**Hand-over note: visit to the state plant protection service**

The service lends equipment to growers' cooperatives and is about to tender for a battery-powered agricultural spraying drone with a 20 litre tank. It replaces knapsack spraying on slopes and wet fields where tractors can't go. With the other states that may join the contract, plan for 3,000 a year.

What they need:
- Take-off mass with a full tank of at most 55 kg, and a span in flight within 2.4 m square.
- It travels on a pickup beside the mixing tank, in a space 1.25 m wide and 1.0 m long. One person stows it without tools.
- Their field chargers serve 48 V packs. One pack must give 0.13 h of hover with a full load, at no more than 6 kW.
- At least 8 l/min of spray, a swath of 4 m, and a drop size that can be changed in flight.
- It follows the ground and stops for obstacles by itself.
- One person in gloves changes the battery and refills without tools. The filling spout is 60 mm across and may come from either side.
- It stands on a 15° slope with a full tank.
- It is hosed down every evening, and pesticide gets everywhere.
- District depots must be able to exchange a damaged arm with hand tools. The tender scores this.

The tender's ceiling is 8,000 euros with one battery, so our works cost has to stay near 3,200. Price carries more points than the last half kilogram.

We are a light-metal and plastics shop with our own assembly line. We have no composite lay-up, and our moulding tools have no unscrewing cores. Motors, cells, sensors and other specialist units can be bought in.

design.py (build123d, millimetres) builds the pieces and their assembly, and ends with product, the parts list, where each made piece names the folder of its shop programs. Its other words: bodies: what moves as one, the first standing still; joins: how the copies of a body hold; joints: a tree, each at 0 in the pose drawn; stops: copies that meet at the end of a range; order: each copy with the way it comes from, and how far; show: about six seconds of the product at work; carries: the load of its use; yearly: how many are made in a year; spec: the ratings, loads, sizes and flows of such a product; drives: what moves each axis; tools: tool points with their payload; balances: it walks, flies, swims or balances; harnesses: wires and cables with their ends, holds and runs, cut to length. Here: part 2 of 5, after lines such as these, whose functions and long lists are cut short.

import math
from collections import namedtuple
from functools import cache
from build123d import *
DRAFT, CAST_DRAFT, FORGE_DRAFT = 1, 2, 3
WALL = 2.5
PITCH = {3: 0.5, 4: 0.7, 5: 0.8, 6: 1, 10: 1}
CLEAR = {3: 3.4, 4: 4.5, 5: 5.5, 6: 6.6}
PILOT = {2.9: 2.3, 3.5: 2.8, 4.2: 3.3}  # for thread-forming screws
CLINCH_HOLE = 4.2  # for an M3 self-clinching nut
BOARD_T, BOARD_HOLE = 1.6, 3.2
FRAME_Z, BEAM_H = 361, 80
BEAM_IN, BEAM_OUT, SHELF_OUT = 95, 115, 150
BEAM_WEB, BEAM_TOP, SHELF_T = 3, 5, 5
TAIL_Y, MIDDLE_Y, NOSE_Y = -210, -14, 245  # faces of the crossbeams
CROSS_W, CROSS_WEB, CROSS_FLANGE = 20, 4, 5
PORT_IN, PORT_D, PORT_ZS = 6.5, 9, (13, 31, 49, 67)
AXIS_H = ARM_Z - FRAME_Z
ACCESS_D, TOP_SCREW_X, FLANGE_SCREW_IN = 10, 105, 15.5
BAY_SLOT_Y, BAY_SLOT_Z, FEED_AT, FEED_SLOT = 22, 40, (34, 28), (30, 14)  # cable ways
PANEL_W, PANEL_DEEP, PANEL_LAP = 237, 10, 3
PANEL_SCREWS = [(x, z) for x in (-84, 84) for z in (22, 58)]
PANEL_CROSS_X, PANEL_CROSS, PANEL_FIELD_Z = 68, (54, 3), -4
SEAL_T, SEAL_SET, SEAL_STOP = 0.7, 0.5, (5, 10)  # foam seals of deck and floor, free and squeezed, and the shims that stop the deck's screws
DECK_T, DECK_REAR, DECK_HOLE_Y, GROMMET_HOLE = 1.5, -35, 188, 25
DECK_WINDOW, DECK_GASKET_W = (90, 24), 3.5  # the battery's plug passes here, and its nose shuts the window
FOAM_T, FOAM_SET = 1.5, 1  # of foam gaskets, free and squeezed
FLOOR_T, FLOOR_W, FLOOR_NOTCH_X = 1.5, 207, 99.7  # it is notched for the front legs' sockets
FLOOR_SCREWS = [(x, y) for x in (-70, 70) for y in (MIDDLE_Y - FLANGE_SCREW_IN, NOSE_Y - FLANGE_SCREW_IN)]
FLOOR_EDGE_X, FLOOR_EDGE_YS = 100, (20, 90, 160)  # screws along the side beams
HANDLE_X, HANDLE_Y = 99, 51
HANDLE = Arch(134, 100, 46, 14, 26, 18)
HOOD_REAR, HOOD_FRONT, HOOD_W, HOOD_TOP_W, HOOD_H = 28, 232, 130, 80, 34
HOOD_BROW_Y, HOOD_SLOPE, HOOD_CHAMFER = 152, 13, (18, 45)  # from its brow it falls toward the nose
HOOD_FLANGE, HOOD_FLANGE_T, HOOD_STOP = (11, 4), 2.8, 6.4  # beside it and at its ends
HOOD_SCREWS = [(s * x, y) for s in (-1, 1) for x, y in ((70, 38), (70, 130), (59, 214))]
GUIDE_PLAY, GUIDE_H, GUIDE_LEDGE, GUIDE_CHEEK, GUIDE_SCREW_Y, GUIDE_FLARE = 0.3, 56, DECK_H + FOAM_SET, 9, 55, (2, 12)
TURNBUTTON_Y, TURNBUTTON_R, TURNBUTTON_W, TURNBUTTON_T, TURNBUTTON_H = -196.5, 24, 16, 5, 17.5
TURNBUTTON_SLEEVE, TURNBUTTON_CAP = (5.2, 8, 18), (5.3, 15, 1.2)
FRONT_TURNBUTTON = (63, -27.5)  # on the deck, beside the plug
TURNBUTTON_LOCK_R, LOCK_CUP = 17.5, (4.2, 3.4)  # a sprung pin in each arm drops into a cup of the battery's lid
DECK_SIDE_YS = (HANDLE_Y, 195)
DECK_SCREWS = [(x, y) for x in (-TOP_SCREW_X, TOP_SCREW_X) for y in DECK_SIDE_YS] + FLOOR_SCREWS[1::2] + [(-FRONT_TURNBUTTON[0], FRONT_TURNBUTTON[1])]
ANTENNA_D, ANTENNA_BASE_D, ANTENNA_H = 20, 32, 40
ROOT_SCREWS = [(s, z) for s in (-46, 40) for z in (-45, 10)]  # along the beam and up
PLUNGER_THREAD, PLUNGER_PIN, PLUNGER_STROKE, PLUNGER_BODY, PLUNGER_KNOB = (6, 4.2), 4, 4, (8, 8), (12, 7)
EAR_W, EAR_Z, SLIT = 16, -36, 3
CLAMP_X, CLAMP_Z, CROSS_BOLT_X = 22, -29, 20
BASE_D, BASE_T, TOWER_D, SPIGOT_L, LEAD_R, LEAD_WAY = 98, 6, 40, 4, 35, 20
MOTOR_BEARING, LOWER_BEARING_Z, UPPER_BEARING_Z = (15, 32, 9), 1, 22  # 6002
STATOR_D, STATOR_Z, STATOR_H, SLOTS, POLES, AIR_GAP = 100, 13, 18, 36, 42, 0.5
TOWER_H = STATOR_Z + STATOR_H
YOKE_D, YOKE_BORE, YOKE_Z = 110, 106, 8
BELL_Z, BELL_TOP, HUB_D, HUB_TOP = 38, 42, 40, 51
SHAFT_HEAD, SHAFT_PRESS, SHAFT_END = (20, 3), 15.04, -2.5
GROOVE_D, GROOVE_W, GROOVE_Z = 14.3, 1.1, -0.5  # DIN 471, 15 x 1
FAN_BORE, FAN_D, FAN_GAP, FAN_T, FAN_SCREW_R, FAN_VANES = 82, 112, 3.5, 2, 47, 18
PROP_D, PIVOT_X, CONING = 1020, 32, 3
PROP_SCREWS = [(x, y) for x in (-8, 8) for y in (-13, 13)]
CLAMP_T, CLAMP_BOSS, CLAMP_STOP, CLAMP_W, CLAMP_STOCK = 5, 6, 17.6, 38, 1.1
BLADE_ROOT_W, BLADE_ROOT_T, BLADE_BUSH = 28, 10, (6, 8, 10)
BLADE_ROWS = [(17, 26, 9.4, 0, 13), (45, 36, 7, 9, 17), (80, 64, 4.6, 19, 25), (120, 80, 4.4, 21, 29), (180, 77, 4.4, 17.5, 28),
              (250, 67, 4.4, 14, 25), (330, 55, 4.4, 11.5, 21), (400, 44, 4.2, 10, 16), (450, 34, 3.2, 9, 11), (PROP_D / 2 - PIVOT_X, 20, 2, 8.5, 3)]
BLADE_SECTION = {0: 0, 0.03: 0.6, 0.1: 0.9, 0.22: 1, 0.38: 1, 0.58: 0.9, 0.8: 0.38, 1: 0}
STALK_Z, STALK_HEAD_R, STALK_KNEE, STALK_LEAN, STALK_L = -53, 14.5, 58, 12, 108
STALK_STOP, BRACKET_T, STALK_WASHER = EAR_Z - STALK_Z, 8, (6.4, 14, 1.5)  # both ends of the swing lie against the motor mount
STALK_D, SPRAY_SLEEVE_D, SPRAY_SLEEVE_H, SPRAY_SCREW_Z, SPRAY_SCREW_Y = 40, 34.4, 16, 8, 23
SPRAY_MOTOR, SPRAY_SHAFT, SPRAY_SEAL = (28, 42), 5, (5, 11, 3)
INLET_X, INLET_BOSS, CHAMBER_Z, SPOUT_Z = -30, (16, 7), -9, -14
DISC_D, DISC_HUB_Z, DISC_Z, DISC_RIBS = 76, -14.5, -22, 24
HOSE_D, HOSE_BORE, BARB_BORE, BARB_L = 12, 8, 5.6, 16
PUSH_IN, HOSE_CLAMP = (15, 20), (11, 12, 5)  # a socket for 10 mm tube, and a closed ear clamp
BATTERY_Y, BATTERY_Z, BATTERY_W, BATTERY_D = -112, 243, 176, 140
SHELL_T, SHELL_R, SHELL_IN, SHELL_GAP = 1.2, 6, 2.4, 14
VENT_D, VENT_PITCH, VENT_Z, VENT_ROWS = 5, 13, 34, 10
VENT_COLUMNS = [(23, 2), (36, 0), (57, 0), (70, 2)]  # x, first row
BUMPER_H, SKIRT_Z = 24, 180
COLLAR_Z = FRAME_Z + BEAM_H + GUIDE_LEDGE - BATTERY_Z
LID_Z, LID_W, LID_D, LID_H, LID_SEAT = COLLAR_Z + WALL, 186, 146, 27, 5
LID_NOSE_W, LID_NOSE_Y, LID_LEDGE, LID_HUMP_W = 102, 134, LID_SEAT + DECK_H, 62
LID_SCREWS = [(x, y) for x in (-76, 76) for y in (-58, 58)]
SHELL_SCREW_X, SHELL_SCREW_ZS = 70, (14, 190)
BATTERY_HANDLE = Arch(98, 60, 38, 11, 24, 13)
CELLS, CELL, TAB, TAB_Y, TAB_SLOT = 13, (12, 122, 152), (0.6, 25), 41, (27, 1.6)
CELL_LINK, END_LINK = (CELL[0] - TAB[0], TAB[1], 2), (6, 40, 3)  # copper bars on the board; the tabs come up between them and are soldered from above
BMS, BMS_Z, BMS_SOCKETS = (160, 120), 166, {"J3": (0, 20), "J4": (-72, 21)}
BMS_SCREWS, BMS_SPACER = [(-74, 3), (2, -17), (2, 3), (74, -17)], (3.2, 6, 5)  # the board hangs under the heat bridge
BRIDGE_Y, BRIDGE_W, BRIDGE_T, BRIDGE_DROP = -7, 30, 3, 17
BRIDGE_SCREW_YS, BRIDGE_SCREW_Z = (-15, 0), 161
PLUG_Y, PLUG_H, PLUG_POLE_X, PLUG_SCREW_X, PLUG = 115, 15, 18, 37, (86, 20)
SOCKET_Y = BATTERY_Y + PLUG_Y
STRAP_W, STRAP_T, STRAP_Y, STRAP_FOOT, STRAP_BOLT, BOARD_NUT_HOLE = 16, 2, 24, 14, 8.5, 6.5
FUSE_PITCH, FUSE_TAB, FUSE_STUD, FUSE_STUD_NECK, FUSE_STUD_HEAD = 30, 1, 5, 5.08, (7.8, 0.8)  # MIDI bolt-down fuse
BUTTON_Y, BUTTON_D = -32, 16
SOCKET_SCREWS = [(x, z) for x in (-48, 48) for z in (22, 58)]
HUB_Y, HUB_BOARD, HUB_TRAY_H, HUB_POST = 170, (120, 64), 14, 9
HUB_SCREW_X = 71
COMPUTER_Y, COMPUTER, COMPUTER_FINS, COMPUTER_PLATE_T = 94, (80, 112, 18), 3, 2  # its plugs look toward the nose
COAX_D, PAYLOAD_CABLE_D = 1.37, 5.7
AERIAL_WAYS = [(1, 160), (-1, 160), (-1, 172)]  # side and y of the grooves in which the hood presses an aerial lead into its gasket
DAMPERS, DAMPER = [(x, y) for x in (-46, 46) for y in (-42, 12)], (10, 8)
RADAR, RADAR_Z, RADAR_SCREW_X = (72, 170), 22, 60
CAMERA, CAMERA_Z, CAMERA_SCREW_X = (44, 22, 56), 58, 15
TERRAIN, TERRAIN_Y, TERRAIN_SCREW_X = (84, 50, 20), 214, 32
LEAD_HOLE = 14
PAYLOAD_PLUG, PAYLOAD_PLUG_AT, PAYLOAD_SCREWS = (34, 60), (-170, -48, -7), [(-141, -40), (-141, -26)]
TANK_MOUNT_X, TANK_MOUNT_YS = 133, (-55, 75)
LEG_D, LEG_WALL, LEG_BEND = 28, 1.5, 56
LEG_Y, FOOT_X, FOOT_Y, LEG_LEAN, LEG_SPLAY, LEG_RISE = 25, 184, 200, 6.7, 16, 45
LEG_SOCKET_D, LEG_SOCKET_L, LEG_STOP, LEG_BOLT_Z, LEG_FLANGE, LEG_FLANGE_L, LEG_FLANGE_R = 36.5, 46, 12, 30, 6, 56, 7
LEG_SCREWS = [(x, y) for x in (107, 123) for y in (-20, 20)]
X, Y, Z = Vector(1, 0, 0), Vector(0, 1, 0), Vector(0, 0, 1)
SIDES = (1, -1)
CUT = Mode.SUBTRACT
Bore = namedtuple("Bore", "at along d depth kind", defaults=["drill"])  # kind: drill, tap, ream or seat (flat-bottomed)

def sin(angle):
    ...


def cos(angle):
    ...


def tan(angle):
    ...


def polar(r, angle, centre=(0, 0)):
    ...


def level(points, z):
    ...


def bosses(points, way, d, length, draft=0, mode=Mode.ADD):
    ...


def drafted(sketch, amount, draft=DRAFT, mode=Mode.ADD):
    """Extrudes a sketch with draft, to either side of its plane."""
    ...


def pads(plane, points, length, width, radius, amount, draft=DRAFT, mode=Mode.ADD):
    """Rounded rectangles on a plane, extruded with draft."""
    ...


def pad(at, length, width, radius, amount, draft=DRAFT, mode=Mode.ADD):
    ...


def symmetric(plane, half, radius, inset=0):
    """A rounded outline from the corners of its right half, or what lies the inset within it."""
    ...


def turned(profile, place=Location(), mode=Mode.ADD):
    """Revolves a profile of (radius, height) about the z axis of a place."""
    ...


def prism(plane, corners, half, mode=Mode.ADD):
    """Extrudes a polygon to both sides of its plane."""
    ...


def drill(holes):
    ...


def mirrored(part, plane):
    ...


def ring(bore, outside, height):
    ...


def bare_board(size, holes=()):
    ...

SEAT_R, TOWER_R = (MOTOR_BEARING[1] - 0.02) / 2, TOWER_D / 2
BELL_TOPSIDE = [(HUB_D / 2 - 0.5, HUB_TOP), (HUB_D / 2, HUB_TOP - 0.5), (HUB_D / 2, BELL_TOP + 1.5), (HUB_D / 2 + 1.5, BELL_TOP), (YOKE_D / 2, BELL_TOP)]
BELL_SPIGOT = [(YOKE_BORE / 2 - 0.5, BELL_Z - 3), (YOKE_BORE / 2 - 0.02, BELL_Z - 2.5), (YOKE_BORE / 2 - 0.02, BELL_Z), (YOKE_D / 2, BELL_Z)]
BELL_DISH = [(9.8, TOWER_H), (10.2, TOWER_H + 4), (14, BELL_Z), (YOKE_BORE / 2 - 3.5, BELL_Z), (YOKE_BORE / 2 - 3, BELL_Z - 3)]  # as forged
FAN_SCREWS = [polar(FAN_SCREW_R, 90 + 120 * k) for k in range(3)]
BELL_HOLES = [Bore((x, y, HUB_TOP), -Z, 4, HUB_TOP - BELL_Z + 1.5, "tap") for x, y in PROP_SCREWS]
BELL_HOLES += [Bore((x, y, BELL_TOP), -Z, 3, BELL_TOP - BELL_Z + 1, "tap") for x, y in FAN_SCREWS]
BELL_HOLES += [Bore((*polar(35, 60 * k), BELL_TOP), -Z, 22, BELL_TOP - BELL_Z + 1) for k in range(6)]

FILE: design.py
@cache
def make_rotor_bell():
    bore = MOTOR_BEARING[0] / 2
    with BuildPart() as bell:
        turned([(bore, TOWER_H), *BELL_DISH, *BELL_SPIGOT, *BELL_TOPSIDE[::-1], (bore + 0.5, HUB_TOP), (bore, HUB_TOP - 0.5)])
        drill(BELL_HOLES)
    return bell.part


SHAFT_R = MOTOR_BEARING[0] / 2
SHAFT_PROFILE = [(SHAFT_R - 0.5, SHAFT_END), (SHAFT_R, SHAFT_END + 0.5), (SHAFT_R, TOWER_H + 1), (SHAFT_PRESS / 2, TOWER_H + 2), (SHAFT_PRESS / 2, HUB_TOP),
                 (SHAFT_HEAD[0] / 2 - 0.03, HUB_TOP), (SHAFT_HEAD[0] / 2 - 0.03, HUB_TOP + SHAFT_HEAD[1])]


@cache
def make_motor_shaft():
    with BuildPart() as shaft:
        turned([(0, SHAFT_END), *SHAFT_PROFILE, (0, HUB_TOP + SHAFT_HEAD[1])])
        add(Pos(0, 0, GROOVE_Z) * ring(GROOVE_D, SHAFT_HEAD[0], GROOVE_W), mode=CUT)
    return shaft.part


@cache
def make_cooling_cover():
    with BuildPart() as cover:
        turned([(FAN_BORE / 2, FAN_GAP), (FAN_D / 2, FAN_GAP), (FAN_D / 2 - 0.6, FAN_GAP + FAN_T), (FAN_BORE / 2 + 0.6, FAN_GAP + FAN_T)])
        with BuildSketch(Plane.XY.offset(FAN_GAP)) as vanes:
            with PolarLocations((FAN_BORE + YOKE_D) / 4, FAN_VANES, 90):
                Rectangle((YOKE_D - FAN_BORE) / 2 - 1, 1.4)
        drafted(vanes, -FAN_GAP)
        bosses(level(FAN_SCREWS, FAN_GAP), -Z, 7, FAN_GAP, DRAFT)
        bosses(level(FAN_SCREWS, 0), Z, CLEAR[3], FAN_GAP + FAN_T, mode=CUT)
    return cover.part


TOOTH_W, BACK_IRON_R = 3.2, 37


@cache
def make_stator_core():
    with BuildPart() as core:
        with BuildSketch():
            Circle(STATOR_D / 2)
            Circle(STATOR_D / 2 - 1.5, mode=CUT)
            with PolarLocations(STATOR_D / 2, SLOTS, 180 / SLOTS):
                Rectangle(6, 2, mode=CUT)
            with PolarLocations((STATOR_D / 2 + BACK_IRON_R) / 2 - 1, SLOTS):
                Rectangle(STATOR_D / 2 - BACK_IRON_R, TOOTH_W)
            Circle(BACK_IRON_R)
            with PolarLocations(28, 10):
                Circle(5, mode=CUT)
            Circle(TOWER_R, mode=CUT)
        extrude(amount=STATOR_H)
    return core.part


@cache
def make_stator_winding():
    with BuildPart() as winding:
        with Locations((0, 0, STATOR_H / 2)):
            with PolarLocations(BACK_IRON_R + 6, SLOTS):
                Box(10, 6.2, STATOR_H + 7)
                Box(10, TOOTH_W, STATOR_H, mode=CUT)
        add(Pos(0, 0, -4) * ring(2 * LEAD_R - 10, 2 * BACK_IRON_R + 4, 3))  # the phase connections
    return winding.part


@cache
def make_magnet_ring():
    magnet = YOKE_BORE / 2 - STATOR_D / 2 - AIR_GAP
    with BuildPart() as yoke:
        add(ring(YOKE_BORE, YOKE_D, BELL_Z - YOKE_Z))
        with Locations((0, 0, STATOR_Z + STATOR_H / 2 - YOKE_Z)):
            with PolarLocations(YOKE_BORE / 2 - magnet / 2 + 0.25, POLES):
                Box(magnet + 0.5, 6, STATOR_H + 2)
    return yoke.part


# Propellers

CLAMP_H = CLAMP_T + CLAMP_BOSS
PROP_CLAMP_HOLES = [Bore((x, y, 0), Z, 4.3, CLAMP_H + 1) for x, y in PROP_SCREWS]
PROP_CLAMP_HOLES += [Bore((s * PIVOT_X, 0, 0), Z, 6.1, CLAMP_T + 1, "ream") for s in SIDES] + [Bore((0, 0, 0), Z, SHAFT_HEAD[0], CLAMP_H + 1, "ream")]


@cache
def make_propeller_clamp(raw=False):
    with BuildPart() as clamp:
        with BuildSketch(Plane.XY.offset(-CLAMP_STOCK)) as outline:
            SlotCenterToCenter(2 * PIVOT_X, BLADE_ROOT_W)
        drafted(outline, CLAMP_T + 2 * CLAMP_STOCK, FORGE_DRAFT)
        pad((0, 0, -CLAMP_STOCK), 2 * CLAMP_STOP + 4, CLAMP_W, 5, CLAMP_H + 2 * CLAMP_STOCK, FORGE_DRAFT)  # spacer, and stop of the folded blades
        if not raw:
            pad((0, 0, 0), 4 * PIVOT_X, 2 * CLAMP_W, 0, CLAMP_H, 0, Mode.INTERSECT)
            pads(Plane.XY.offset(CLAMP_T), [(s * (CLAMP_STOP + PIVOT_X / 2), 0) for s in SIDES], PIVOT_X, CLAMP_W, 0, CLAMP_BOSS, 0, CUT)
            drill(PROP_CLAMP_HOLES)
    return clamp.part


def blade_point(row, along, up):
    """A point of a blade's section: along the chord from the leading edge (0 to 1), and mm above the chord."""
    x, chord, _, pitch, lead = row
    y = lead - along * chord
    return Vector(x, y * cos(pitch) - up * sin(pitch), y * sin(pitch) + up * cos(pitch) + (x - BLADE_ROWS[0][0]) * tan(CONING))


def camber(row, along):
    _, chord, _, pitch, _ = row
    return 0.12 * chord * min(pitch / 5, 1) * along * (1 - along)


def aerofoil(row):
    thick, land, sides = row[2], 0.45, []
    for s in SIDES:
        sides.append([blade_point(row, t, camber(row, t) + s * (land + (thick / 2 - land) * full)) for t, full in BLADE_SECTION.items()])
    upper, lower = sides
    steps = [math.sqrt(t) + t for t in BLADE_SECTION]
    return Wire([Edge.make_spline(upper, parameters=steps), Edge.make_line(upper[-1], lower[-1]), Edge.make_spline(lower, parameters=steps), Edge.make_line(lower[0], upper[0])])


def blade_pockets():
    """The root and the neck are cored out from below, between lengthwise ribs"""
    under = Plane.XY.offset(-BLADE_ROOT_T / 2)
    with BuildPart() as pockets:
        with BuildSketch(under) as eye:
            for start in (65, 150, 235):
                with BuildLine(mode=Mode.PRIVATE):
                    path = CenterArc((0, 0), 8.7, start, 60)
                SlotArc(path, 2.2)
        drafted(eye, 6.5)
        for y, end, deep in ((-8, 16, 6.5), (-2.8, 42, 6), (2.6, 60, 7.4), (8, 60, 7.4)):
            pads(under, [((8 + end) / 2, y)], end - 8, 2.4, 1, deep)
    return pockets.part


BLADE_HOLES = [Bore((0, 0, BLADE_ROOT_T / 2), -Z, BLADE_BUSH[1], BLADE_ROOT_T + 1, "ream")]


@cache
def make_blade_ccw(raw=False):
    with BuildPart() as blade:
        with BuildSketch() as root:
            with Locations((5, 0)):
                SlotCenterToCenter(10, BLADE_ROOT_W)
        for s in SIDES:
            drafted(root, s * BLADE_ROOT_T / 2)
        split(bisect_by=Plane.YZ.offset(0.2 - BLADE_ROOT_W / 2))  # a flat for the gate
        add(Solid.make_loft([aerofoil(row) for row in BLADE_ROWS]))
        add(blade_pockets(), mode=CUT)
        bosses([(0, 0, -BLADE_ROOT_T / 2)], Z, BLADE_BUSH[1] - 1, BLADE_ROOT_T, mode=CUT)
        if not raw:
            drill(BLADE_HOLES)
    return blade.part


@cache
def make_blade_cw(raw=False):
    return mirrored(make_blade_ccw(raw), Plane.XZ)


# Stalks and atomisers

STALK_BRACKET_HOLES = [Bore((s * CLAMP_X, -BRACKET_T, CLAMP_Z - STALK_Z), Y, CLEAR[5], BRACKET_T + 1) for s in SIDES] + [Bore((0, -BRACKET_T, 0), Y, 6, BRACKET_T + 2, "tap")]


@cache
def make_stalk_bracket(raw=False):
    top = CLAMP_Z - STALK_Z + 7
    with BuildPart() as bracket:
        with BuildSketch(Plane.XZ) as outline:
            Polygon((-11, -STALK_HEAD_R), (11, -STALK_HEAD_R), (17, 8), (CLAMP_X + 8, top - 12), (CLAMP_X + 8, top), (-CLAMP_X - 8, top), (-CLAMP_X - 8, top - 12), (-17, 8), align=None)
            fillet(outline.vertices(), 5)
        drafted(outline, BRACKET_T, CAST_DRAFT)
        if not raw:
            drill(STALK_BRACKET_HOLES)
    return bracket.part


STALK_END = Pos(0, 0, -STALK_KNEE) * Rot(0, -STALK_LEAN, 0) * Pos(0, 0, -STALK_L)  # z runs up the lower part
STALK_ROOM = [(0, 0), (SPRAY_SLEEVE_D / 2 + 0.1, 0), (16.2, 58), (11.6, 80), (10.6, STALK_L - 5), (0, STALK_L - 3)]
STALK_SLOT_Z, STALK_SLOT, STALK_DRAIN = 83, (12, 26), 3
STALK_HOLES = [Bore((STALK_END * Pos(0, s * SPRAY_SCREW_Y, SPRAY_SCREW_Z)).position, -s * Y, 3, 7.5, "tap") for s in SIDES]


@cache
def make_stalk(raw=False):
    half = EAR_W / 2
    with BuildPart() as stalk:
        with BuildSketch(Plane.XZ) as blade:
            with Locations((0, -STALK_KNEE / 2 + 2)):
                SlotCenterToCenter(STALK_KNEE - 4, 2 * STALK_HEAD_R, rotation=90)
            Polygon((0, 0), (STALK_HEAD_R, -4), (21, 11), (21, STALK_STOP), (13, STALK_STOP), polar(STALK_HEAD_R, 80), align=None)  # stop, hanging
            Polygon((-STALK_HEAD_R, -33), (-STALK_STOP, -36), (-STALK_STOP, -44), (-STALK_HEAD_R, -47), align=None)  # stop, folded
        for s in SIDES:
            drafted(blade, s * half)
            with BuildSketch(Plane.XZ.offset(s * half)) as pockets:
                for start, sweep in ((-90, 90), (40, 75), (155, 80)):
                    with BuildLine(mode=Mode.PRIVATE):
                        path = CenterArc((0, 0), 10, start, sweep)
                    SlotArc(path, 4.2)
                Polygon((14, 1.5), (18.7, 11.5), (18.7, STALK_STOP - WALL), (13.3, STALK_STOP - WALL), (6.5, 12.7), (11.5, 8.3), align=None)
                with Locations(*[(0, -21 - 15.5 * k) for k in range(3)]):
                    RectangleRounded(2 * (STALK_HEAD_R - WALL), 13.5, 2)
                with Locations((-10.7, -10.7), (10.7, -10.7)):
                    Circle(1.5)
            drafted(pockets, s * (1.5 - half), mode=CUT)
        turned([(0, 0), (STALK_D / 2, 0), (18.7, 59), (14.1, 81), (13, STALK_L - 4), (5, STALK_L + 2), (0, STALK_L + 2)], STALK_END)
        for s in SIDES:
            bosses([(STALK_END * Pos(0, s * 15, SPRAY_SCREW_Z)).position], s * Y, 8, SPRAY_SCREW_Y - 15, 3)
            bosses([(0, 0, 0)], s * Y, 6.2, half, -0.5, CUT)
            pads(Plane(STALK_END * Plane.XZ.offset(s * STALK_D / 2).location), [(0, STALK_SLOT_Z)], *STALK_SLOT, 3.5, -s * 13, DRAFT, CUT)  # for the lead, and air
            bosses([(STALK_END * Pos(0, s * STALK_D / 2, SPRAY_SLEEVE_H + 1)).position], -s * Y, STALK_DRAIN, 5, DRAFT, CUT)
        turned(STALK_ROOM, STALK_END, CUT)
        split(bisect_by=Plane(Rot(0, -STALK_LEAN, 0)).offset(STALK_HEAD_R - 0.3), keep=Keep.BOTTOM)  # a flat for the gate
        if not raw:
            drill(STALK_HOLES)
    return stalk.part


def teardrop(z, inset=0):
    """The outline round the motor and the inlet."""
    big, small = STALK_D / 2 - inset, INLET_BOSS[0] / 2 + 1 - inset
    angle = 180 - math.degrees(math.acos((big - small) / -INLET_X))
    with BuildSketch(Plane.XY.offset(z)) as outline:
        with BuildLine():
            ThreePointArc(polar(big, -angle), (big, 0), polar(big, angle))
            Line(polar(big, angle), polar(small, angle, (INLET_X, 0)))
            ThreePointArc(polar(small, angle, (INLET_X, 0)), (INLET_X - small, 0), polar(small, -angle, (INLET_X, 0)))
            Line(polar(small, -angle, (INLET_X, 0)), polar(big, -angle))
        make_face()
    return outline


SPRAY_HEAD_HOLES = [Bore((0, s * SPRAY_SLEEVE_D / 2, SPRAY_SCREW_Z), -s * Y, 3.1, 4) for s in SIDES]  # the stalk's screws pass into the motor's groove
SPRAY_HEAD_HOLES += [Bore((INLET_X, 0, INLET_BOSS[1]), -Z, 10, INLET_BOSS[1] + WALL + 2, "tap")]


@cache
def make_atomiser_head(raw=False):
    with BuildPart() as head:
        drafted(teardrop(CHAMBER_Z), -CHAMBER_Z)
        drafted(teardrop(CHAMBER_Z, WALL), -CHAMBER_Z - WALL, mode=CUT)
        bore = SPRAY_MOTOR[0] / 2 + 0.13
        turned([(bore, 0), (SPRAY_SLEEVE_D / 2, 0), (SPRAY_SLEEVE_D / 2 - 0.3, SPRAY_SLEEVE_H), (bore + 0.6, SPRAY_SLEEVE_H), (bore + 0.14, SPRAY_SLEEVE_H - 1)])
        pad((bore, 0, 0), 2.4, 2.8, 0, 10)  # key
        turned([(0, -1), (7.7, -1), (7.5, -4.6), (4.3, -5.6), (4.1, SPOUT_Z), (0, SPOUT_Z)])  # seal housing and isolating tube
        bosses([(0, 0, 0)], -Z, SPRAY_SEAL[1] - 0.2, SPRAY_SEAL[2], mode=CUT)
        bosses([(0, 0, SPOUT_Z)], Z, SPRAY_SHAFT + 0.9, -SPOUT_Z, 0.6, CUT)
        bosses([(INLET_X, 0, 0)], Z, *INLET_BOSS, DRAFT)
        bosses([(INLET_X, 0, -WALL)], Z, 8.6, INLET_BOSS[1] + WALL, 0.6, CUT)
        if not raw:
            drill(SPRAY_HEAD_HOLES)
    return head.part


def push_in_socket(foot):
    """The outline of a push-in socket with its release ring; its collet and seal are left out"""
    r, top = PUSH_IN[0] / 2, PUSH_IN[1]
    return [(r, foot), (r, top - 3), (r - 1.5, top - 3), (r - 1.5, top - 1.5), (r, top - 1.5), (r, top), (0, top)]


@cache
def make_inlet_fitting():
    with BuildPart() as fitting:
        turned([(0, -INLET_BOSS[1]), (5, -INLET_BOSS[1]), (5, 0), *push_in_socket(0)])
        bosses([(0, 0, -INLET_BOSS[1])], Z, BARB_BORE, INLET_BOSS[1] + PUSH_IN[1], mode=CUT)
    return fitting.part


@cache
def make_spout_plate():
    with BuildPart() as plate:
        drafted(teardrop(0), -2)
        drafted(teardrop(0, WALL + 0.1), 1, 3)  # locating lip
        drafted(teardrop(1, WALL + 1.4), -1, 3, CUT)
        bosses([(0, 0, -2)], -Z, 16.6, CHAMBER_Z - SPOUT_Z - 2, 2)
        bosses([(0, 0, 0)], -Z, 13.2, CHAMBER_Z - SPOUT_Z, DRAFT, CUT)
    return plate.part


def d_section(z, d, flat):
    with BuildSketch(Plane.XY.offset(z)) as section:
        Circle(d / 2)
        with Locations((flat + d / 2, 0)):
            Rectangle(d, d, mode=CUT)
    return section.sketch


@cache
def make_spray_disc():
    hub, rim = DISC_HUB_Z - DISC_Z, DISC_D / 2
    with BuildPart() as disc:
        turned([(0, 0), (11, 0), (17, 3.5), (rim, 5.6), (rim - 0.1, 6.8), (16.5, 5.3), (10.5, 2), (4.4, 2), (4.2, hub), (0, hub)])
        with BuildSketch(Plane.XY.offset(4.5)) as ribs:
            with PolarLocations((rim + 18) / 2, DISC_RIBS):
                Rectangle(rim - 20, 1.2)
        drafted(ribs, 3.8, 2)
        turned([(17, 3.5), (rim, 5.6), (rim, 0), (17, 0)], mode=CUT)
        extrude(d_section(1.5, SPRAY_SHAFT + 0.05, SPRAY_SHAFT / 2 - 0.48), amount=hub, mode=CUT)
        bosses([(0, 0, 0)], Z, 3.2, 2, mode=CUT)
    return disc.part


@cache
def make_atomiser_motor():
    d, length = SPRAY_MOTOR
    with BuildPart() as motor:
        turned([(0, 0), (d / 2 - 0.5, 0), (d / 2, 0.5), (d / 2, length - 2), (d / 2 - 2, length), (0, length)])
        pad((d / 2, 0, 0), 2.6, 3.1, 0, 11, 0, CUT)
        add(Pos(0, 0, SPRAY_SCREW_Z - 1.5) * ring(d - 3, d + 1, 3), mode=CUT)  # retaining groove
        bosses([(0, 0, 0)], Z, SPRAY_SHAFT + 0.06, length - 4, mode=CUT)
    return motor.part


@cache
def make_atomiser_shaft():
    with BuildPart() as shaft:
        bosses([(0, 0, DISC_HUB_Z)], Z, SPRAY_SHAFT, SPRAY_MOTOR[1] - 4.1 - DISC_HUB_Z)
        extrude(d_section(DISC_HUB_Z, SPRAY_SHAFT, SPRAY_SHAFT / 2 - 0.5), amount=DISC_Z + 1.5 - DISC_HUB_Z)
        bosses([(0, 0, DISC_Z)], Z, 3, 10, mode=CUT)
    return shaft.part


# Frame
# The electronics bay, the side beams' hollows and the hood are one sealed room, which may be hosed down. Deck, floor and hood lie on
# foam seals; plugs shut the beams' ends and access holes, bungs the arms, and a grommet the payload's cable way. The butt joints of
# the beams, and the feet of arm roots, radars and camera, are bedded in silicone sealant, which is left out

BEAM_SECTION = [(BEAM_IN, 0), (SHELF_OUT, 0), (SHELF_OUT, SHELF_T), (BEAM_OUT, SHELF_T), (BEAM_OUT, BEAM_H), (BEAM_IN, BEAM_H)]
PORT_YS = (TAIL_Y + PORT_IN, MIDDLE_Y - PORT_IN, NOSE_Y - PORT_IN)
ROOT_SPOTS = [(end * (BEAM_OUT - s), AXIS_H + z) for end in (-1, 1) for s, z in ROOT_SCREWS]
HANDLE_SCREW_YS = [HANDLE_Y + s * (HANDLE.span / 2 + HANDLE.foot / 2) for s in (-1, 1)]
GUIDE_SCREW_YS = [BATTERY_Y + s * GUIDE_SCREW_Y for s in SIDES]
LEG_TOP = (FRAME_Z - LEG_D / 2) / cos(LEG_LEAN)  # from the feet to the shelf, in the leg's plane
LEG_KNEE = polar(LEG_BEND, LEG_SPLAY, (FOOT_Y, LEG_BEND))
LEG_TOP_X, LEG_TOP_Y = FOOT_X - LEG_TOP * sin(LEG_LEAN), LEG_KNEE[0] - (LEG_TOP - LEG_KNEE[1]) * tan(LEG_SPLAY)
LEG_SPOTS = [(x, LEG_Y + end * LEG_TOP_Y + y) for end in SIDES for x, y in LEG_SCREWS]
# Cable ways: the face they are cut from, y, z, length, height
BEAM_SLOTS = [(BEAM_OUT, -BEAM_OUT, AXIS_H - 1, 52, 28), (BEAM_OUT, BEAM_OUT, AXIS_H - 1, 52, 28),
              (BEAM_IN, BAY_SLOT_Y + 4, BAY_SLOT_Z, 60, 34), (BEAM_IN, BEAM_IN + 4, AXIS_H - 11, 56, 30)]
BEAM_HOLES = [hole for y in PORT_YS for z in PORT_ZS for hole in (Bore((BEAM_OUT, y, z), -X, ACCESS_D, BEAM_WEB + 1), Bore((BEAM_IN, y, z), X, CLEAR[5], BEAM_WEB + 1))]
BEAM_HOLES += [hole for y, z in ROOT_SPOTS for hole in (Bore((BEAM_IN, y, z), X, ACCESS_D, BEAM_WEB + 1), Bore((BEAM_OUT, y, z), -X, CLEAR[5], BEAM_WEB + 1))]
BEAM_HOLES += [Bore((TOP_SCREW_X, y, BEAM_H), -Z, d, BEAM_TOP + 2, "tap") for d, ys in ((5, HANDLE_SCREW_YS), (4, [*GUIDE_SCREW_YS, *DECK_SIDE_YS])) for y in ys]
BEAM_HOLES += [Bore((x, y, 0), Z, 5, SHELF_T + 2, "tap") for x, y in LEG_SPOTS]
BEAM_HOLES += [Bore((TANK_MOUNT_X, y, 0), Z, CLEAR[5], SHELF_T + 1) for y in TANK_MOUNT_YS]
BEAM_HOLES += [Bore((FLOOR_EDGE_X, y, 0), Z, 3, SHELF_T + 1, "tap") for y in FLOOR_EDGE_YS]
# Slots and holes of each side: only the left beam carries the payload's cable and coupling.
BEAM_CUTS = {1: (BEAM_SLOTS, BEAM_HOLES),
             -1: (BEAM_SLOTS + [(BEAM_OUT, *FEED_AT, *FEED_SLOT)], BEAM_HOLES + [Bore((-x, y, 0), Z, 4, SHELF_T + 2, "tap") for x, y in PAYLOAD_SCREWS])}
# The access holes that open to the weather: outside, and in the battery's well
OPEN_ACCESS = [hole for hole in BEAM_HOLES if hole.d == ACCESS_D and (hole.at[0] == BEAM_OUT or hole.at[1] < MIDDLE_Y)]


def beam_section():
    with BuildSketch() as section:
        Polygon(*BEAM_SECTION, align=None)
        fillet(section.vertices(), 0.8)
        with Locations(((BEAM_IN + BEAM_OUT) / 2, (BEAM_H + SHELF_T - BEAM_TOP) / 2)):
            RectangleRounded(BEAM_OUT - BEAM_IN - 2 * BEAM_WEB, BEAM_H - SHELF_T - BEAM_TOP, 1, mode=CUT)
    return section.sketch


def side_beam(slots, holes):
    with BuildPart() as beam:
        extrude(Plane.XZ.offset(-NOSE_Y) * beam_section(), amount=NOSE_Y - TAIL_Y)
        for x, y, z, length, height in slots:
            with BuildSketch(Plane.YZ.offset(x)):
                with Locations((y, z)):
                    SlotOverall(length, height)
            extrude(amount=BEAM_WEB + 1, both=True, mode=CUT)
        drill(holes)
    return beam.part


@cache
def make_side_beam_right():
    return side_beam(*BEAM_CUTS[1])


@cache
def make_side_beam_left():
    return mirrored(side_beam(*BEAM_CUTS[-1]), Plane.YZ)


def cross_section():
    """A channel with four screw ports; its flanges point to +x."""
    with BuildSketch() as section:
        Rectangle(CROSS_W, BEAM_H, align=Align.MIN)
        with Locations((CROSS_WEB, CROSS_FLANGE)):
            Rectangle(CROSS_W, BEAM_H - 2 * CROSS_FLANGE, align=Align.MIN, mode=CUT)
        fillet(section.vertices(), 0.8)
        with Locations(*[(PORT_IN, z) for z in PORT_ZS]):
            Circle(PORT_D / 2)
            Rectangle(PORT_IN, 6, align=(Align.MAX, Align.CENTER))
            Circle((5 - PITCH[5]) / 2, mode=CUT)
    return section.sketch


PORT_HOLES = [Bore((s * BEAM_IN, PORT_IN, z), -s * X, 5, 14, "tap") for s in SIDES for z in PORT_ZS]
FLOOR_HOLES = [Bore((x, MIDDLE_Y - y, 0), Z, 4, CROSS_FLANGE + 1.5, "tap") for x, y in FLOOR_SCREWS[::2]]
TAIL_HOLES = PORT_HOLES + [Bore((x, 0, z), Y, 4, CROSS_WEB + 2, "tap") for x, z in PANEL_SCREWS] + [Bore((0, TURNBUTTON_Y - TAIL_Y, BEAM_H), -Z, 5, CROSS_FLANGE + 2, "tap")]
MIDDLE_HOLES = PORT_HOLES + FLOOR_HOLES + [Bore((x, 0, z), Y, 4, CROSS_WEB + 2, "tap") for x, z in SOCKET_SCREWS]
MIDDLE_HOLES += [Bore((s * FRONT_TURNBUTTON[0], MIDDLE_Y - FRONT_TURNBUTTON[1], BEAM_H), -Z, d, CROSS_FLANGE + 2, "tap") for s, d in ((-1, 5), (1, 4))]
NOSE_HOLES = PORT_HOLES + FLOOR_HOLES + [Bore((s * x, 0, z), Y, CLEAR[4], CROSS_WEB + 1) for x, z in ((RADAR_SCREW_X, RADAR_Z), (CAMERA_SCREW_X, CAMERA_Z)) for s in SIDES]
NOSE_HOLES += [Bore((0, 0, z), Y, LEAD_HOLE, CROSS_WEB + 1) for z in (RADAR_Z, CAMERA_Z)]
NOSE_HOLES += [Bore((x, FLANGE_SCREW_IN, BEAM_H), -Z, 4, CROSS_FLANGE + 2, "tap") for x, _ in FLOOR_SCREWS[1::2]]


def crossbeam(holes):
    with BuildPart() as beam:
        extrude(Plane.YZ * cross_section(), amount=BEAM_IN, both=True)
        drill(holes)
    return beam.part


@cache
def make_tail_crossbeam():
    return crossbeam(TAIL_HOLES)


@cache
def make_middle_crossbeam():
    return crossbeam(MIDDLE_HOLES)


@cache
def make_nose_crossbeam():
    return crossbeam(NOSE_HOLES)


@cache
def make_beam_plug():
    wide, high = BEAM_OUT - BEAM_IN - 2 * BEAM_WEB, BEAM_H - SHELF_T - BEAM_TOP
    with BuildPart() as plug:
        pad((0, 0, 0), BEAM_OUT - BEAM_IN, high + 4, 2, 2, 10)
        pad((0, 0, 0), wide - 0.1, high - 0.1, 1.2, -1.5)
        pad((0, 0, -1.5), wide - 3, high - 3, 1, 1.5, mode=CUT)
    return plug.part


def panel_relief():
    """The room for the beams' ends, between the panel's laps."""
    with BuildPart() as relief:
        pad((0, 0, -PANEL_LAP), 2 * BEAM_OUT + 1, 2 * BEAM_H, 0, PANEL_LAP, 3)
        pad((0, -BEAM_H / 2, -PANEL_LAP), 2 * SHELF_OUT, 2 * SHELF_T + 1, 0, PANEL_LAP, 3)
    return relief.part

@cache
def make_tail_panel():
    """z points to the tail, from the crossbeam's face."""
    deep = PANEL_DEEP - PANEL_LAP
    with BuildPart() as panel:
        pad((0, 0, -PANEL_LAP), PANEL_W, BEAM_H, 4, PANEL_DEEP, 3)
        fillet(panel.edges().group_by(Axis.Z)[-1], 2.5)
        pad((0, 0, -PANEL_LAP), PANEL_W - 2 * WALL, BEAM_H - 2 * WALL, 1.5, PANEL_DEEP - WALL, 3, CUT)
        add(panel_relief(), mode=CUT)
        pad((0, PANEL_FIELD_Z, deep), 112, 56, 6, -0.8, 20, CUT)  # sunk field
        for lean in (70, 110):  # crossed ribs on either side of it
            with BuildSketch(Plane.XY.offset(deep)) as ribs:
                with Locations(*[(s * PANEL_CROSS_X, PANEL_FIELD_Z) for s in SIDES]):
                    SlotOverall(*PANEL_CROSS, rotation=lean)
            drafted(ribs, 0.8, 20)
        spots = [(x, z - BEAM_H / 2) for x, z in PANEL_SCREWS]
        bosses(level(spots, deep - 1), -Z, 14, deep - 1, DRAFT)
        bosses(level(spots, deep), -Z, 9.4, deep - WALL, DRAFT, CUT)
        bosses(level(spots, 0), Z, CLEAR[4], WALL, mode=CUT)
        pads(Plane.XY.offset(deep - WALL), [(s * 40, 0) for s in SIDES], 1.5, BEAM_H - 4, 0, WALL - deep)
    return panel.part


def arch_outline(size, inset=0):
    """The side view of a handle, or of what lies the inset under its back."""
    run = (size.span - size.top) / 2
    shift = inset * math.hypot(run, size.high) / size.high
    foot, top = size.span / 2 - shift, size.top / 2 - shift + inset * run / size.high
    with BuildSketch(Plane.YZ) as outline:
        Polygon((-foot, 0), (foot, 0), (top, size.high - inset), (-top, size.high - inset), align=None)
        fillet(outline.vertices().group_by(Axis.Y)[-1], size.deep + 4 - inset)
    return outline.sketch


def arch_body(size, inset):
    half = size.wide / 2 - inset
    with BuildPart() as body:
        extrude(arch_outline(size, inset), amount=half, both=True)
        top = half - size.high * tan(1.5)
        prism(Plane.XZ, [(-half, 0), (half, 0), (top, size.high + 1), (-top, size.high + 1)], size.span, Mode.INTERSECT)
        fillet([e for e in body.edges() if e.center().Z > 1 and abs(e.center().X) > 1], size.deep * 0.4 - inset)
    return body.part


def handle(size, screw_x):
    with BuildPart() as arch:
        add(arch_body(size, 0))
        pad((0, 0, 0), size.wide - 2, size.span + 2 * size.foot, 5, 4, 3)
        add(arch_body(size, WALL), mode=CUT)
        extrude(arch_outline(size, size.deep), amount=size.wide, both=True, mode=CUT)
        bosses([(screw_x, s * (size.span + size.foot) / 2, 4) for s in SIDES], -Z, CLEAR[5] if screw_x else CLEAR[4], 4, DRAFT, CUT)
    return arch.part


@cache
def make_carrying_handle():
    return handle(HANDLE, TOP_SCREW_X - HANDLE_X)


@cache
def make_battery_handle():
    return handle(BATTERY_HANDLE, 0)


DAMPER_SPOTS = [(x, COMPUTER_Y - y) for x, y in DAMPERS]
DECK_NUTS = HOOD_SCREWS + DAMPER_SPOTS
HANDLE_SCREWS = [(s * TOP_SCREW_X, y) for s in SIDES for y in HANDLE_SCREW_YS]
DECK_STOPS = [*DECK_SCREWS, *HANDLE_SCREWS, FRONT_TURNBUTTON]
FLOOR_EDGE_SCREWS = [(s * FLOOR_EDGE_X, y) for s in SIDES for y in FLOOR_EDGE_YS]


def bay_opening():
    """Takes the room between the beams out of a seal."""
    with Locations((0, (MIDDLE_Y + NOSE_Y - CROSS_W) / 2)):
        RectangleRounded(2 * BEAM_IN, NOSE_Y - CROSS_W - MIDDLE_Y - 5, 4, mode=CUT)


def deck_outline():
    with BuildSketch() as outline:
        with Locations((0, DECK_REAR)):
            Rectangle(2 * BEAM_OUT - 2, NOSE_Y - DECK_REAR, align=(Align.CENTER, Align.MIN))
        with Locations((0, SOCKET_Y)):
            Rectangle(*DECK_WINDOW, mode=CUT)
        fillet(outline.vertices(), 4)
    return outline.sketch


@cache
def make_deck():
    with BuildPart() as deck:
        with BuildSketch():
            add(deck_outline())
            with Locations(*DECK_SCREWS):
                Circle(CLEAR[4] / 2, mode=CUT)
            with Locations(FRONT_TURNBUTTON, *HANDLE_SCREWS):
                Circle(CLEAR[5] / 2, mode=CUT)
            with Locations((0, DECK_HOLE_Y)):
                Circle(GROMMET_HOLE / 2, mode=CUT)
            with Locations(*DECK_NUTS):
                Circle(CLINCH_HOLE / 2, mode=CUT)
        extrude(amount=DECK_T)
    return deck.part


@cache
def make_deck_seal():  # it lies on the beams, and on the rim of the socket's cup
    with BuildPart() as seal:
        with BuildSketch():
            add(deck_outline())
            bay_opening()
            with Locations((0, SOCKET_Y - DECK_GASKET_W)):
                RectangleRounded(DECK_WINDOW[0] + 2 * DECK_GASKET_W, DECK_WINDOW[1] + 4 * DECK_GASKET_W, 4)
            with Locations((0, SOCKET_Y)):
                RectangleRounded(*DECK_WINDOW, 4, mode=CUT)
            with Locations(*DECK_STOPS):
                Circle(SEAL_STOP[1] / 2, mode=CUT)
        extrude(amount=SEAL_T)
    return seal.part


@cache
def make_deck_gasket():
    with BuildPart() as gasket:
        pad((0, 0, 0), *[size + 2 * DECK_GASKET_W for size in DECK_WINDOW], 4 + DECK_GASKET_W, FOAM_T, 0)
        pad((0, 0, 0), *DECK_WINDOW, 4, FOAM_T, 0, CUT)
    return gasket.part


def floor_outline():
    rear = MIDDLE_Y - CROSS_W - 2
    with BuildSketch() as outline:
        with Locations((0, (rear + NOSE_Y) / 2)):
            RectangleRounded(FLOOR_W, NOSE_Y - rear, 4)
        with Locations(*[(s * (FLOOR_NOTCH_X + 10), LEG_Y + LEG_TOP_Y) for s in SIDES]):
            RectangleRounded(20, LEG_FLANGE_L + 1, LEG_FLANGE_R, mode=CUT)
        with Locations(*FLOOR_SCREWS):
            Circle(CLEAR[4] / 2, mode=CUT)
        with Locations(*FLOOR_EDGE_SCREWS):
            Circle(CLEAR[3] / 2, mode=CUT)
    return outline.sketch


@cache
def make_floor_seal():
    with BuildPart() as seal:
        with BuildSketch():
            add(floor_outline())
            bay_opening()
        extrude(amount=SEAL_T)
    return seal.part


@cache
def make_floor():
    with BuildPart() as floor:
        with BuildSketch():
            add(floor_outline())
            with Locations(*[(s * TERRAIN_SCREW_X, TERRAIN_Y) for s in SIDES]):
                Circle(CLEAR[4] / 2, mode=CUT)
            with Locations(*[(s * HUB_SCREW_X, HUB_Y) for s in SIDES]):
                Circle(CLINCH_HOLE / 2, mode=CUT)
            with Locations((TERRAIN_SCREW_X / 2, TERRAIN_Y)):
                Circle(LEAD_HOLE / 2, mode=CUT)
        extrude(amount=FLOOR_T)
    return floor.part


def hood_plan(z, half, rear, front, radius):
    wide, long = HOOD_CHAMFER
    return symmetric(Plane.XY.offset(z), [(half, rear), (half, front - long), (half - wide, front)], radius)


def hood_rim():
    beside, ends = HOOD_FLANGE
    return hood_plan(0, HOOD_W / 2 + beside, HOOD_REAR - ends, HOOD_FRONT + ends, 10)


def hood_body(inset):
    """A low wedge with slanted sides, which falls toward the nose."""
    brow = Plane((0, HOOD_BROW_Y, HOOD_H), z_dir=(0, sin(HOOD_SLOPE), cos(HOOD_SLOPE)))
    with BuildPart() as body:
        plans = [hood_plan(HOOD_H * up, (HOOD_W + (HOOD_TOP_W - HOOD_W) * up) / 2 - 1.25 * inset, HOOD_REAR + 5 * up + inset, HOOD_FRONT - 20 * up - 1.15 * inset, 14 - inset)
                 for up in (0, 1 - inset / HOOD_H)]
        loft([plan.sketch for plan in plans], ruled=True)
        split(bisect_by=brow.offset(-inset), keep=Keep.BOTTOM)
        fillet(body.edges().group_by(Axis.Z)[-1].sort_by(Axis.Y)[-1], 60 - inset)
        fillet(body.edges().group_by(Axis.Z)[-1].sort_by(Axis.Y)[0], 7 - inset)
    return body.part


def aerial_grooves():
    with BuildPart() as grooves:
        pads(Plane.XY, [(s * HOOD_W / 2, y) for s, y in AERIAL_WAYS], 3 * HOOD_FLANGE[0], COAX_D + 0.3, 0, COAX_D + FOAM_T - FOAM_SET, 5)
    return grooves.part


@cache
def make_hood():
    with BuildPart() as hood:
        add(hood_body(0))
        drafted(hood_rim(), HOOD_FLANGE_T)
        add(hood_body(2), mode=CUT)
        bosses(level(HOOD_SCREWS, 0), -Z, HOOD_STOP, FOAM_SET, DRAFT)
        bosses(level(HOOD_SCREWS, -FOAM_SET), Z, CLEAR[3], FOAM_SET + HOOD_FLANGE_T, mode=CUT)
        add(aerial_grooves(), mode=CUT)
    return hood.part


@cache
def make_hood_gasket():
    with BuildPart() as gasket:
        drafted(hood_rim(), FOAM_T, 0)
        drafted(hood_plan(0, HOOD_W / 2 - WALL, HOOD_REAR + 2, HOOD_FRONT - WALL, 12), FOAM_T, 0, CUT)
        bosses(level(HOOD_SCREWS, 0), Z, HOOD_STOP, FOAM_T, mode=CUT)
    return gasket.part


GUIDE_HOLES = [Bore((TOP_SCREW_X - BEAM_IN, s * GUIDE_SCREW_Y, GUIDE_LEDGE), -Z, CLEAR[4], GUIDE_LEDGE + 1) for s in SIDES]


GUIDE_FACE, GUIDE_HALF = BATTERY_W / 2 + GUIDE_PLAY - BEAM_IN, BATTERY_D / 2 + GUIDE_PLAY


def guide_flare(inset=0):
    """What the lead-in takes off the guide's face, down to the inset under it."""
    wide, high = GUIDE_FLARE
    x = GUIDE_FACE + inset
    with BuildPart() as flare:
        prism(Plane.XZ, [(x, GUIDE_LEDGE - high), (x + wide, GUIDE_LEDGE), (x - wide, GUIDE_LEDGE)], BATTERY_D)
    return flare.part


@cache
def make_battery_guide(raw=False):
    """x points to the side beam from its inner face; z counts from the beam's top."""
    mid, (wide, high) = GUIDE_LEDGE - GUIDE_H / 2, GUIDE_FLARE
    foot, knee, top = GUIDE_LEDGE - GUIDE_H + 0.5, GUIDE_LEDGE - high, GUIDE_LEDGE - 0.5
    with BuildPart() as guide:
        pads(Plane.YZ, [(0, mid)], 2 * GUIDE_HALF + 7, GUIDE_H, 1, GUIDE_FACE)
        add(guide_flare(), mode=CUT)
        with BuildPart(mode=CUT):
            pads(Plane.YZ, [(36 * k - 54, mid - 0.5) for k in range(4)], 34, GUIDE_H - 6, 2, GUIDE_FACE + WALL)
            add(guide_flare(WALL), mode=CUT)
        with BuildSketch(Plane.YZ) as cheeks:
            with Locations((GUIDE_HALF, 0)):
                Polygon((0, foot), (3, foot), (3, top), (wide, top), (0, knee), align=None)
            mirror(about=Plane.YZ)
        drafted(cheeks, GUIDE_FACE - GUIDE_CHEEK, 0.6)
        pads(Plane.YZ, [(0, GUIDE_LEDGE / 2)], 2 * GUIDE_SCREW_Y + 16, GUIDE_LEDGE, 0, 17, 0.55)
        if not raw:
            drill(GUIDE_HOLES)
    return guide.part


TURNBUTTON_ARM_Z = BATTERY_Z + LID_Z + LID_SEAT + 0.2 - FRAME_Z - BEAM_H
TURNBUTTON_LOCK = Pos(0, TURNBUTTON_LOCK_R, TURNBUTTON_ARM_Z + TURNBUTTON_T)
TURNBUTTON_HOLES = [Bore((0, 0, TURNBUTTON_H), -Z, TURNBUTTON_SLEEVE[1] + 0.2, TURNBUTTON_H + 1), Bore(TURNBUTTON_LOCK.position, -Z, PLUNGER_THREAD[0], TURNBUTTON_T + 2, "tap")]


@cache
def make_turnbutton(raw=False):
    with BuildPart() as button:
        with BuildSketch(Plane.XY.offset(TURNBUTTON_ARM_Z)) as arm:
            with Locations((0, (TURNBUTTON_R - TURNBUTTON_W / 2) / 2)):
                SlotCenterToCenter(TURNBUTTON_R - TURNBUTTON_W / 2, TURNBUTTON_W, rotation=90)
        drafted(arm, TURNBUTTON_T, 3)
        bosses([(0, 0, TURNBUTTON_ARM_Z)], -Z, TURNBUTTON_W - 1.5, TURNBUTTON_ARM_Z, CAST_DRAFT)
        bosses([(0, 0, TURNBUTTON_ARM_Z)], Z, TURNBUTTON_W - 1.5, TURNBUTTON_H - TURNBUTTON_ARM_Z, CAST_DRAFT)
        bosses([(0, 0, 0)], Z, TURNBUTTON_SLEEVE[1] - 0.4, TURNBUTTON_H, CAST_DRAFT, CUT)
        if not raw:
            drill(TURNBUTTON_HOLES)
    return button.part


@cache
def make_antenna():
    r, base = ANTENNA_D / 2, ANTENNA_BASE_D / 2
    with BuildPart() as antenna:
        turned([(0, -8), (2.5, -8), (2.5, 0), (5, 0), (5, 1.2), (base, 1.2), (base, 8), (r + 1, 13), (r, ANTENNA_H - 1.5), (r - 1.5, ANTENNA_H), (0, ANTENNA_H)])
    return antenna.part


# Battery

SHELL_X, SHELL_Y, SHELL_H = BATTERY_W / 2 - SHELL_IN, BATTERY_D / 2 - SHELL_IN, COLLAR_Z - WALL
SHELL_VENTS = [(x, VENT_Z + VENT_PITCH * row) for x, first in VENT_COLUMNS for row in range(first, VENT_ROWS)]
SHELL_SPOTS = [(sx * SHELL_SCREW_X, sy) for sx in SIDES for sy in SIDES]
CELL_XS = [CELL[0] * (k - CELLS // 2) for k in range(CELLS)]
LINK_SPOTS = [(x + CELL[0] / 2, TAB_Y * (-1) ** k) for k, x in enumerate(CELL_XS[:-1])]
END_LINK_SPOTS = [(s * (CELL_XS[-1] + (TAB[0] + END_LINK[0]) / 2), s * (TAB_Y + (TAB[1] - END_LINK[1]) / 2)) for s in SIDES]  # plus, minus
STRAP_BOLTS = [(s * PLUG_POLE_X, STRAP_Y - STRAP_BOLT) for s in SIDES]


@cache
def make_battery_shell():
    with BuildPart() as shell:
        with BuildSketch(Plane.XY.offset(WALL)):
            RectangleRounded(2 * SHELL_X, 2 * SHELL_Y, SHELL_R + SHELL_T)
            RectangleRounded(2 * (SHELL_X - SHELL_T), 2 * (SHELL_Y - SHELL_T), SHELL_R, mode=CUT)
            split(bisect_by=Plane.YZ.offset(SHELL_GAP / 2))
        extrude(amount=SHELL_H)
        with BuildSketch(Plane.XZ):
            with Locations(*SHELL_VENTS):
                Circle(VENT_D / 2)
            with Locations(*[(SHELL_SCREW_X, z) for z in SHELL_SCREW_ZS]):
                Circle(CLINCH_HOLE / 2)
        extrude(amount=BATTERY_D, both=True, mode=CUT)
        bosses([(SHELL_X, y, BRIDGE_SCREW_Z) for y in (*BRIDGE_SCREW_YS, -BRIDGE_SCREW_YS[0])], -X, CLEAR[3], SHELL_T, mode=CUT)  # it fits either side
    return shell.part


SPINE_SECTION = [(-SHELL_GAP / 2 + 0.2, 0), (-SHELL_GAP / 2 + 0.2, -SHELL_T), (-15, -SHELL_T), (-15, -SHELL_T - 2), (15, -SHELL_T - 2), (15, -SHELL_T),
                 (SHELL_GAP / 2 - 0.2, -SHELL_T), (SHELL_GAP / 2 - 0.2, 0)]


@cache
def make_battery_spine():
    with BuildPart() as spine:
        with BuildSketch():
            Polygon(*SPINE_SECTION, align=None)
        extrude(amount=SHELL_H)
    return spine.part


def shell_screw_holes(z):
    return [Bore((x, s * BATTERY_D / 2, z), -s * Y, 3.2, 4) for x, s in SHELL_SPOTS]


def bumper_gaps():
    """What is left out of the base's rim between the bumpers at its corners and under the spines."""
    high, low = BUMPER_H, 6
    with BuildPart() as gaps:
        for s in SIDES:
            prism(Plane.XZ, [(s * 17, high), (s * 27, low), (s * 60, low), (s * 66, high)], BATTERY_D)
        prism(Plane.YZ, [(-54, high), (-46, low), (46, low), (54, high)], BATTERY_W)
    return gaps.part


@cache
def make_battery_base(raw=False):
    with BuildPart() as base:
        pad((0, 0, BUMPER_H), BATTERY_W, BATTERY_D, SHELL_R + SHELL_T + SHELL_IN, -BUMPER_H, 0.6)
        chamfer(base.edges().group_by(Axis.Z)[0], 2)
        pad((0, 0, BUMPER_H), 2 * SHELL_X + 0.5, 2 * SHELL_Y + 0.5, SHELL_R + SHELL_T + 0.25, WALL - BUMPER_H, 0.6, CUT)
        add(bumper_gaps(), mode=CUT)
        if not raw:
            drill(shell_screw_holes(SHELL_SCREW_ZS[0]))
    return base.part


def lid_outline(z, inset=0):
    with BuildSketch(Plane.XY.offset(z)) as outline:
        Rectangle(LID_W - 2 * inset, LID_D - 2 * inset)
        Rectangle(LID_NOSE_W - 2 * inset, LID_NOSE_Y - inset, align=(Align.CENTER, Align.MIN))
        hollow = [v for v in outline.vertices() if abs(v.X) < LID_NOSE_W / 2 + 1 and v.Y < LID_D / 2 + 1]
        fillet([v for v in outline.vertices() if v not in hollow], 10 - inset)
    return outline


@cache
def make_battery_collar(raw=False):
    """z counts from the ledge that rests on the guides."""
    skirt = SKIRT_Z - COLLAR_Z
    with BuildPart() as collar:
        drafted(lid_outline(0), WALL, 0)
        pad((0, 0, 0), BATTERY_W, BATTERY_D, 4, skirt, 0.6)
        pad((0, 0, skirt), 2 * SHELL_X + 0.5, 2 * SHELL_Y + 0.5, 2, -skirt, 0.6, CUT)
        pad((0, 0, 0), 136, 2 * SHELL_Y - 10, 6, WALL, 0, CUT)
        pad((0, PLUG_Y, 0), 2 * PLUG_POLE_X + 16, 16, 3, WALL, 0, CUT)
        bosses([(s * PLUG_SCREW_X, PLUG_Y, 0) for s in SIDES], Z, CLEAR[4], WALL, mode=CUT)
        bosses(level(LID_SCREWS, 0), -Z, 7.4, 9, DRAFT)
        bosses(level(LID_SCREWS, WALL), -Z, PILOT[3.5], WALL + 9, mode=CUT)
        if not raw:
            drill(shell_screw_holes(SHELL_SCREW_ZS[1] - COLLAR_Z))
    return collar.part


# Pockets along the lid's edges: x, y, width, length, height of the floor
LID_POCKETS = [(sx * 86, sy * 66, 42, 38, LID_SEAT) for sx in SIDES for sy in SIDES] + [(0, -72, 50, 38, LID_SEAT)] + [(s * 45, -74, 26, 26, 12) for s in SIDES]
LID_POCKETS += [(FRONT_TURNBUTTON[0] - 4, 74, 44, 34, LID_LEDGE)]
BATTERY_HANDLE_X = (BATTERY_HANDLE.span + BATTERY_HANDLE.foot) / 2
LID_CUPS = [(0, TURNBUTTON_Y + TURNBUTTON_LOCK_R - BATTERY_Y, LID_SEAT), (FRONT_TURNBUTTON[0], FRONT_TURNBUTTON[1] - TURNBUTTON_LOCK_R - BATTERY_Y, LID_LEDGE)]


def battery_lid_body(inset):
    with BuildPart() as body:
        pad((0, 0, 0), LID_W - 2 * inset, LID_D - 2 * inset, 10 - inset, LID_H - inset, 6)
        chamfer(body.edges().group_by(Axis.Z)[-1], 4 - 0.6 * inset)
        for wide, reach, high in ((LID_NOSE_W, LID_NOSE_Y, LID_LEDGE), (LID_HUMP_W, LID_NOSE_Y - 1, LID_H - 6)):  # the nose carries the plug's pull to the handle
            pad((0, reach / 2, 0), wide - 2 * inset, reach - 2 * inset, 10 - inset, high - inset, 6)
        for x, y, width, length, floor in LID_POCKETS:
            pad((x, y, LID_H), width + 2 * inset, length + 2 * inset, 7 + inset, floor - inset - LID_H, 8, CUT)
    return body.part


@cache
def make_battery_lid():
    with BuildPart() as lid:
        add(battery_lid_body(0))
        add(battery_lid_body(WALL), mode=CUT)
        bosses(level(LID_SCREWS, LID_SEAT - WALL), -Z, 7.6, LID_SEAT - WALL, DRAFT)
        bosses(level(LID_SCREWS, 0), Z, 4, LID_SEAT, DRAFT, CUT)
        bosses([(s * PLUG_SCREW_X, PLUG_Y, LID_LEDGE - WALL) for s in SIDES], -Z, 9, LID_LEDGE - WALL, DRAFT)
        bosses([(s * PLUG_SCREW_X, PLUG_Y, 0) for s in SIDES], Z, CLEAR[4] + 0.2, LID_LEDGE, DRAFT, CUT)
        spots = [(s * BATTERY_HANDLE_X, 0) for s in SIDES]
        bosses(level(spots, LID_H - WALL), -Z, 8.8, 11, DRAFT)
        bosses(level(spots, LID_H), -Z, PILOT[4.2] + 0.1, WALL + 11, 0.6, CUT)
        bosses([(0, BUTTON_Y, LID_H)], -Z, BUTTON_D, WALL, mode=CUT)
        bosses(LID_CUPS, -Z, LOCK_CUP[0] + 3.6, LOCK_CUP[1] + 1.4, DRAFT)
        bosses(LID_CUPS, -Z, *LOCK_CUP, DRAFT, CUT)
    return lid.part


@cache
def make_cell():
    thick, wide, high = CELL
    with BuildPart() as cell:
        pad((0, 0, 0), thick, wide, 2, high, 0)
        pads(Plane.XY.offset(high), [(0, s * TAB_Y) for s in SIDES], *TAB, 0, BMS_Z + BOARD_T + CELL_LINK[2] - WALL - high, 0)
    return cell.part


def flat_bar(size):
    with BuildPart() as bar:
        pad((0, 0, 0), *size[:2], 0, size[2], 0)
    return bar.part


@cache
def make_cell_link():
    return flat_bar(CELL_LINK)


@cache
def make_end_link():
    return flat_bar(END_LINK)


CELL_PAD_T = 6.5


@cache
def make_cell_pad():
    with BuildPart() as foam:
        pad((0, 0, 0), CELL[2] - 10, CELL[1] - 6, 5, CELL_PAD_T, 0)
    return foam.part


@cache
def make_battery_board():  # the potting over it and over the cells' tabs is left out
    with BuildPart() as board:
        add(bare_board(BMS, BMS_SCREWS))
        with BuildSketch():
            with Locations(*[(x, s * TAB_Y) for x in CELL_XS for s in SIDES]):
                SlotOverall(*TAB_SLOT, rotation=90)
            with Locations(*STRAP_BOLTS):
                Circle(BOARD_NUT_HOLE / 2)
        extrude(amount=BOARD_T, mode=CUT)
    return board.part


BRIDGE_X, BRIDGE_Z = SHELL_X - SHELL_T, BMS_Z + BOARD_T + BMS_SPACER[2]
BRIDGE_HOLES = [Bore((x, y, 0), Z, 3, BRIDGE_T + 1, "tap") for x, y in BMS_SCREWS]
BRIDGE_HOLES += [Bore((s * BRIDGE_X, y, BRIDGE_SCREW_Z - BRIDGE_Z), -s * X, 3, BRIDGE_T + 1, "tap") for s in SIDES for y in BRIDGE_SCREW_YS]


@cache
def make_heat_bridge():  # carries the board, and leads the 12 W of its switch into both shells
    t = BRIDGE_T
    with BuildPart() as bridge:
        with BuildSketch(Plane.XZ.offset(-BRIDGE_Y)):
            with Locations((0, -BRIDGE_DROP)):
                RectangleRounded(2 * BRIDGE_X, 2 * (BRIDGE_DROP + t), 2 * t)
                RectangleRounded(2 * (BRIDGE_X - t), 2 * BRIDGE_DROP, t, mode=CUT)
                Rectangle(2 * BRIDGE_X, BRIDGE_DROP + t, align=(Align.CENTER, Align.MAX), mode=CUT)
        extrude(amount=BRIDGE_W / 2, both=True)
        drill(BRIDGE_HOLES)
    return bridge.part


POLE_Z = LID_Z + 3
Strap = namedtuple("Strap", "rise reach tail hole")
MINUS_STRAP = Strap(POLE_Z - BMS_Z - BOARD_T, PLUG_Y - STRAP_Y, 9, CLEAR[5])
PLUS_STRAP = Strap(MINUS_STRAP.rise - STRAP_T, MINUS_STRAP.reach - FUSE_PITCH, 7.2, FUSE_STUD)  # it ends under the fuse


def battery_strap(size):
    t, rise, end = STRAP_T, size.rise, size.reach + size.tail
    with BuildPart() as strap:
        with BuildSketch(Plane.YZ) as side:
            Polygon((-STRAP_FOOT, 0), (t, 0), (t, rise), (end, rise), (end, rise + t), (0, rise + t), (0, t), (-STRAP_FOOT, t), align=None)
            for corner, radius in (((t, 0), 2 * t), ((0, t), t), ((t, rise), t), ((0, rise + t), 2 * t)):
                fillet(side.vertices().sort_by_distance(corner)[0], radius)
        extrude(amount=STRAP_W / 2, both=True)
        bosses([(0, size.reach, rise)], Z, size.hole, t, mode=CUT)
        bosses([(0, -STRAP_BOLT, 0)], Z, CLEAR[5], t, mode=CUT)
    return strap.part


@cache
def make_battery_strap():
    return battery_strap(MINUS_STRAP)


@cache
def make_fuse_strap():
    return battery_strap(PLUS_STRAP)


@cache
def make_pack_fuse():
    with BuildPart() as fuse:
        pad((0, 0, 0), 12, FUSE_PITCH + 11, 2, FUSE_TAB, 0)
        pad((0, 0, -2.5), 16, 15, 1, 8, 0)
        bosses([(0, s * FUSE_PITCH / 2, 0) for s in SIDES], Z, 5.6, FUSE_TAB, mode=CUT)
    return fuse.part
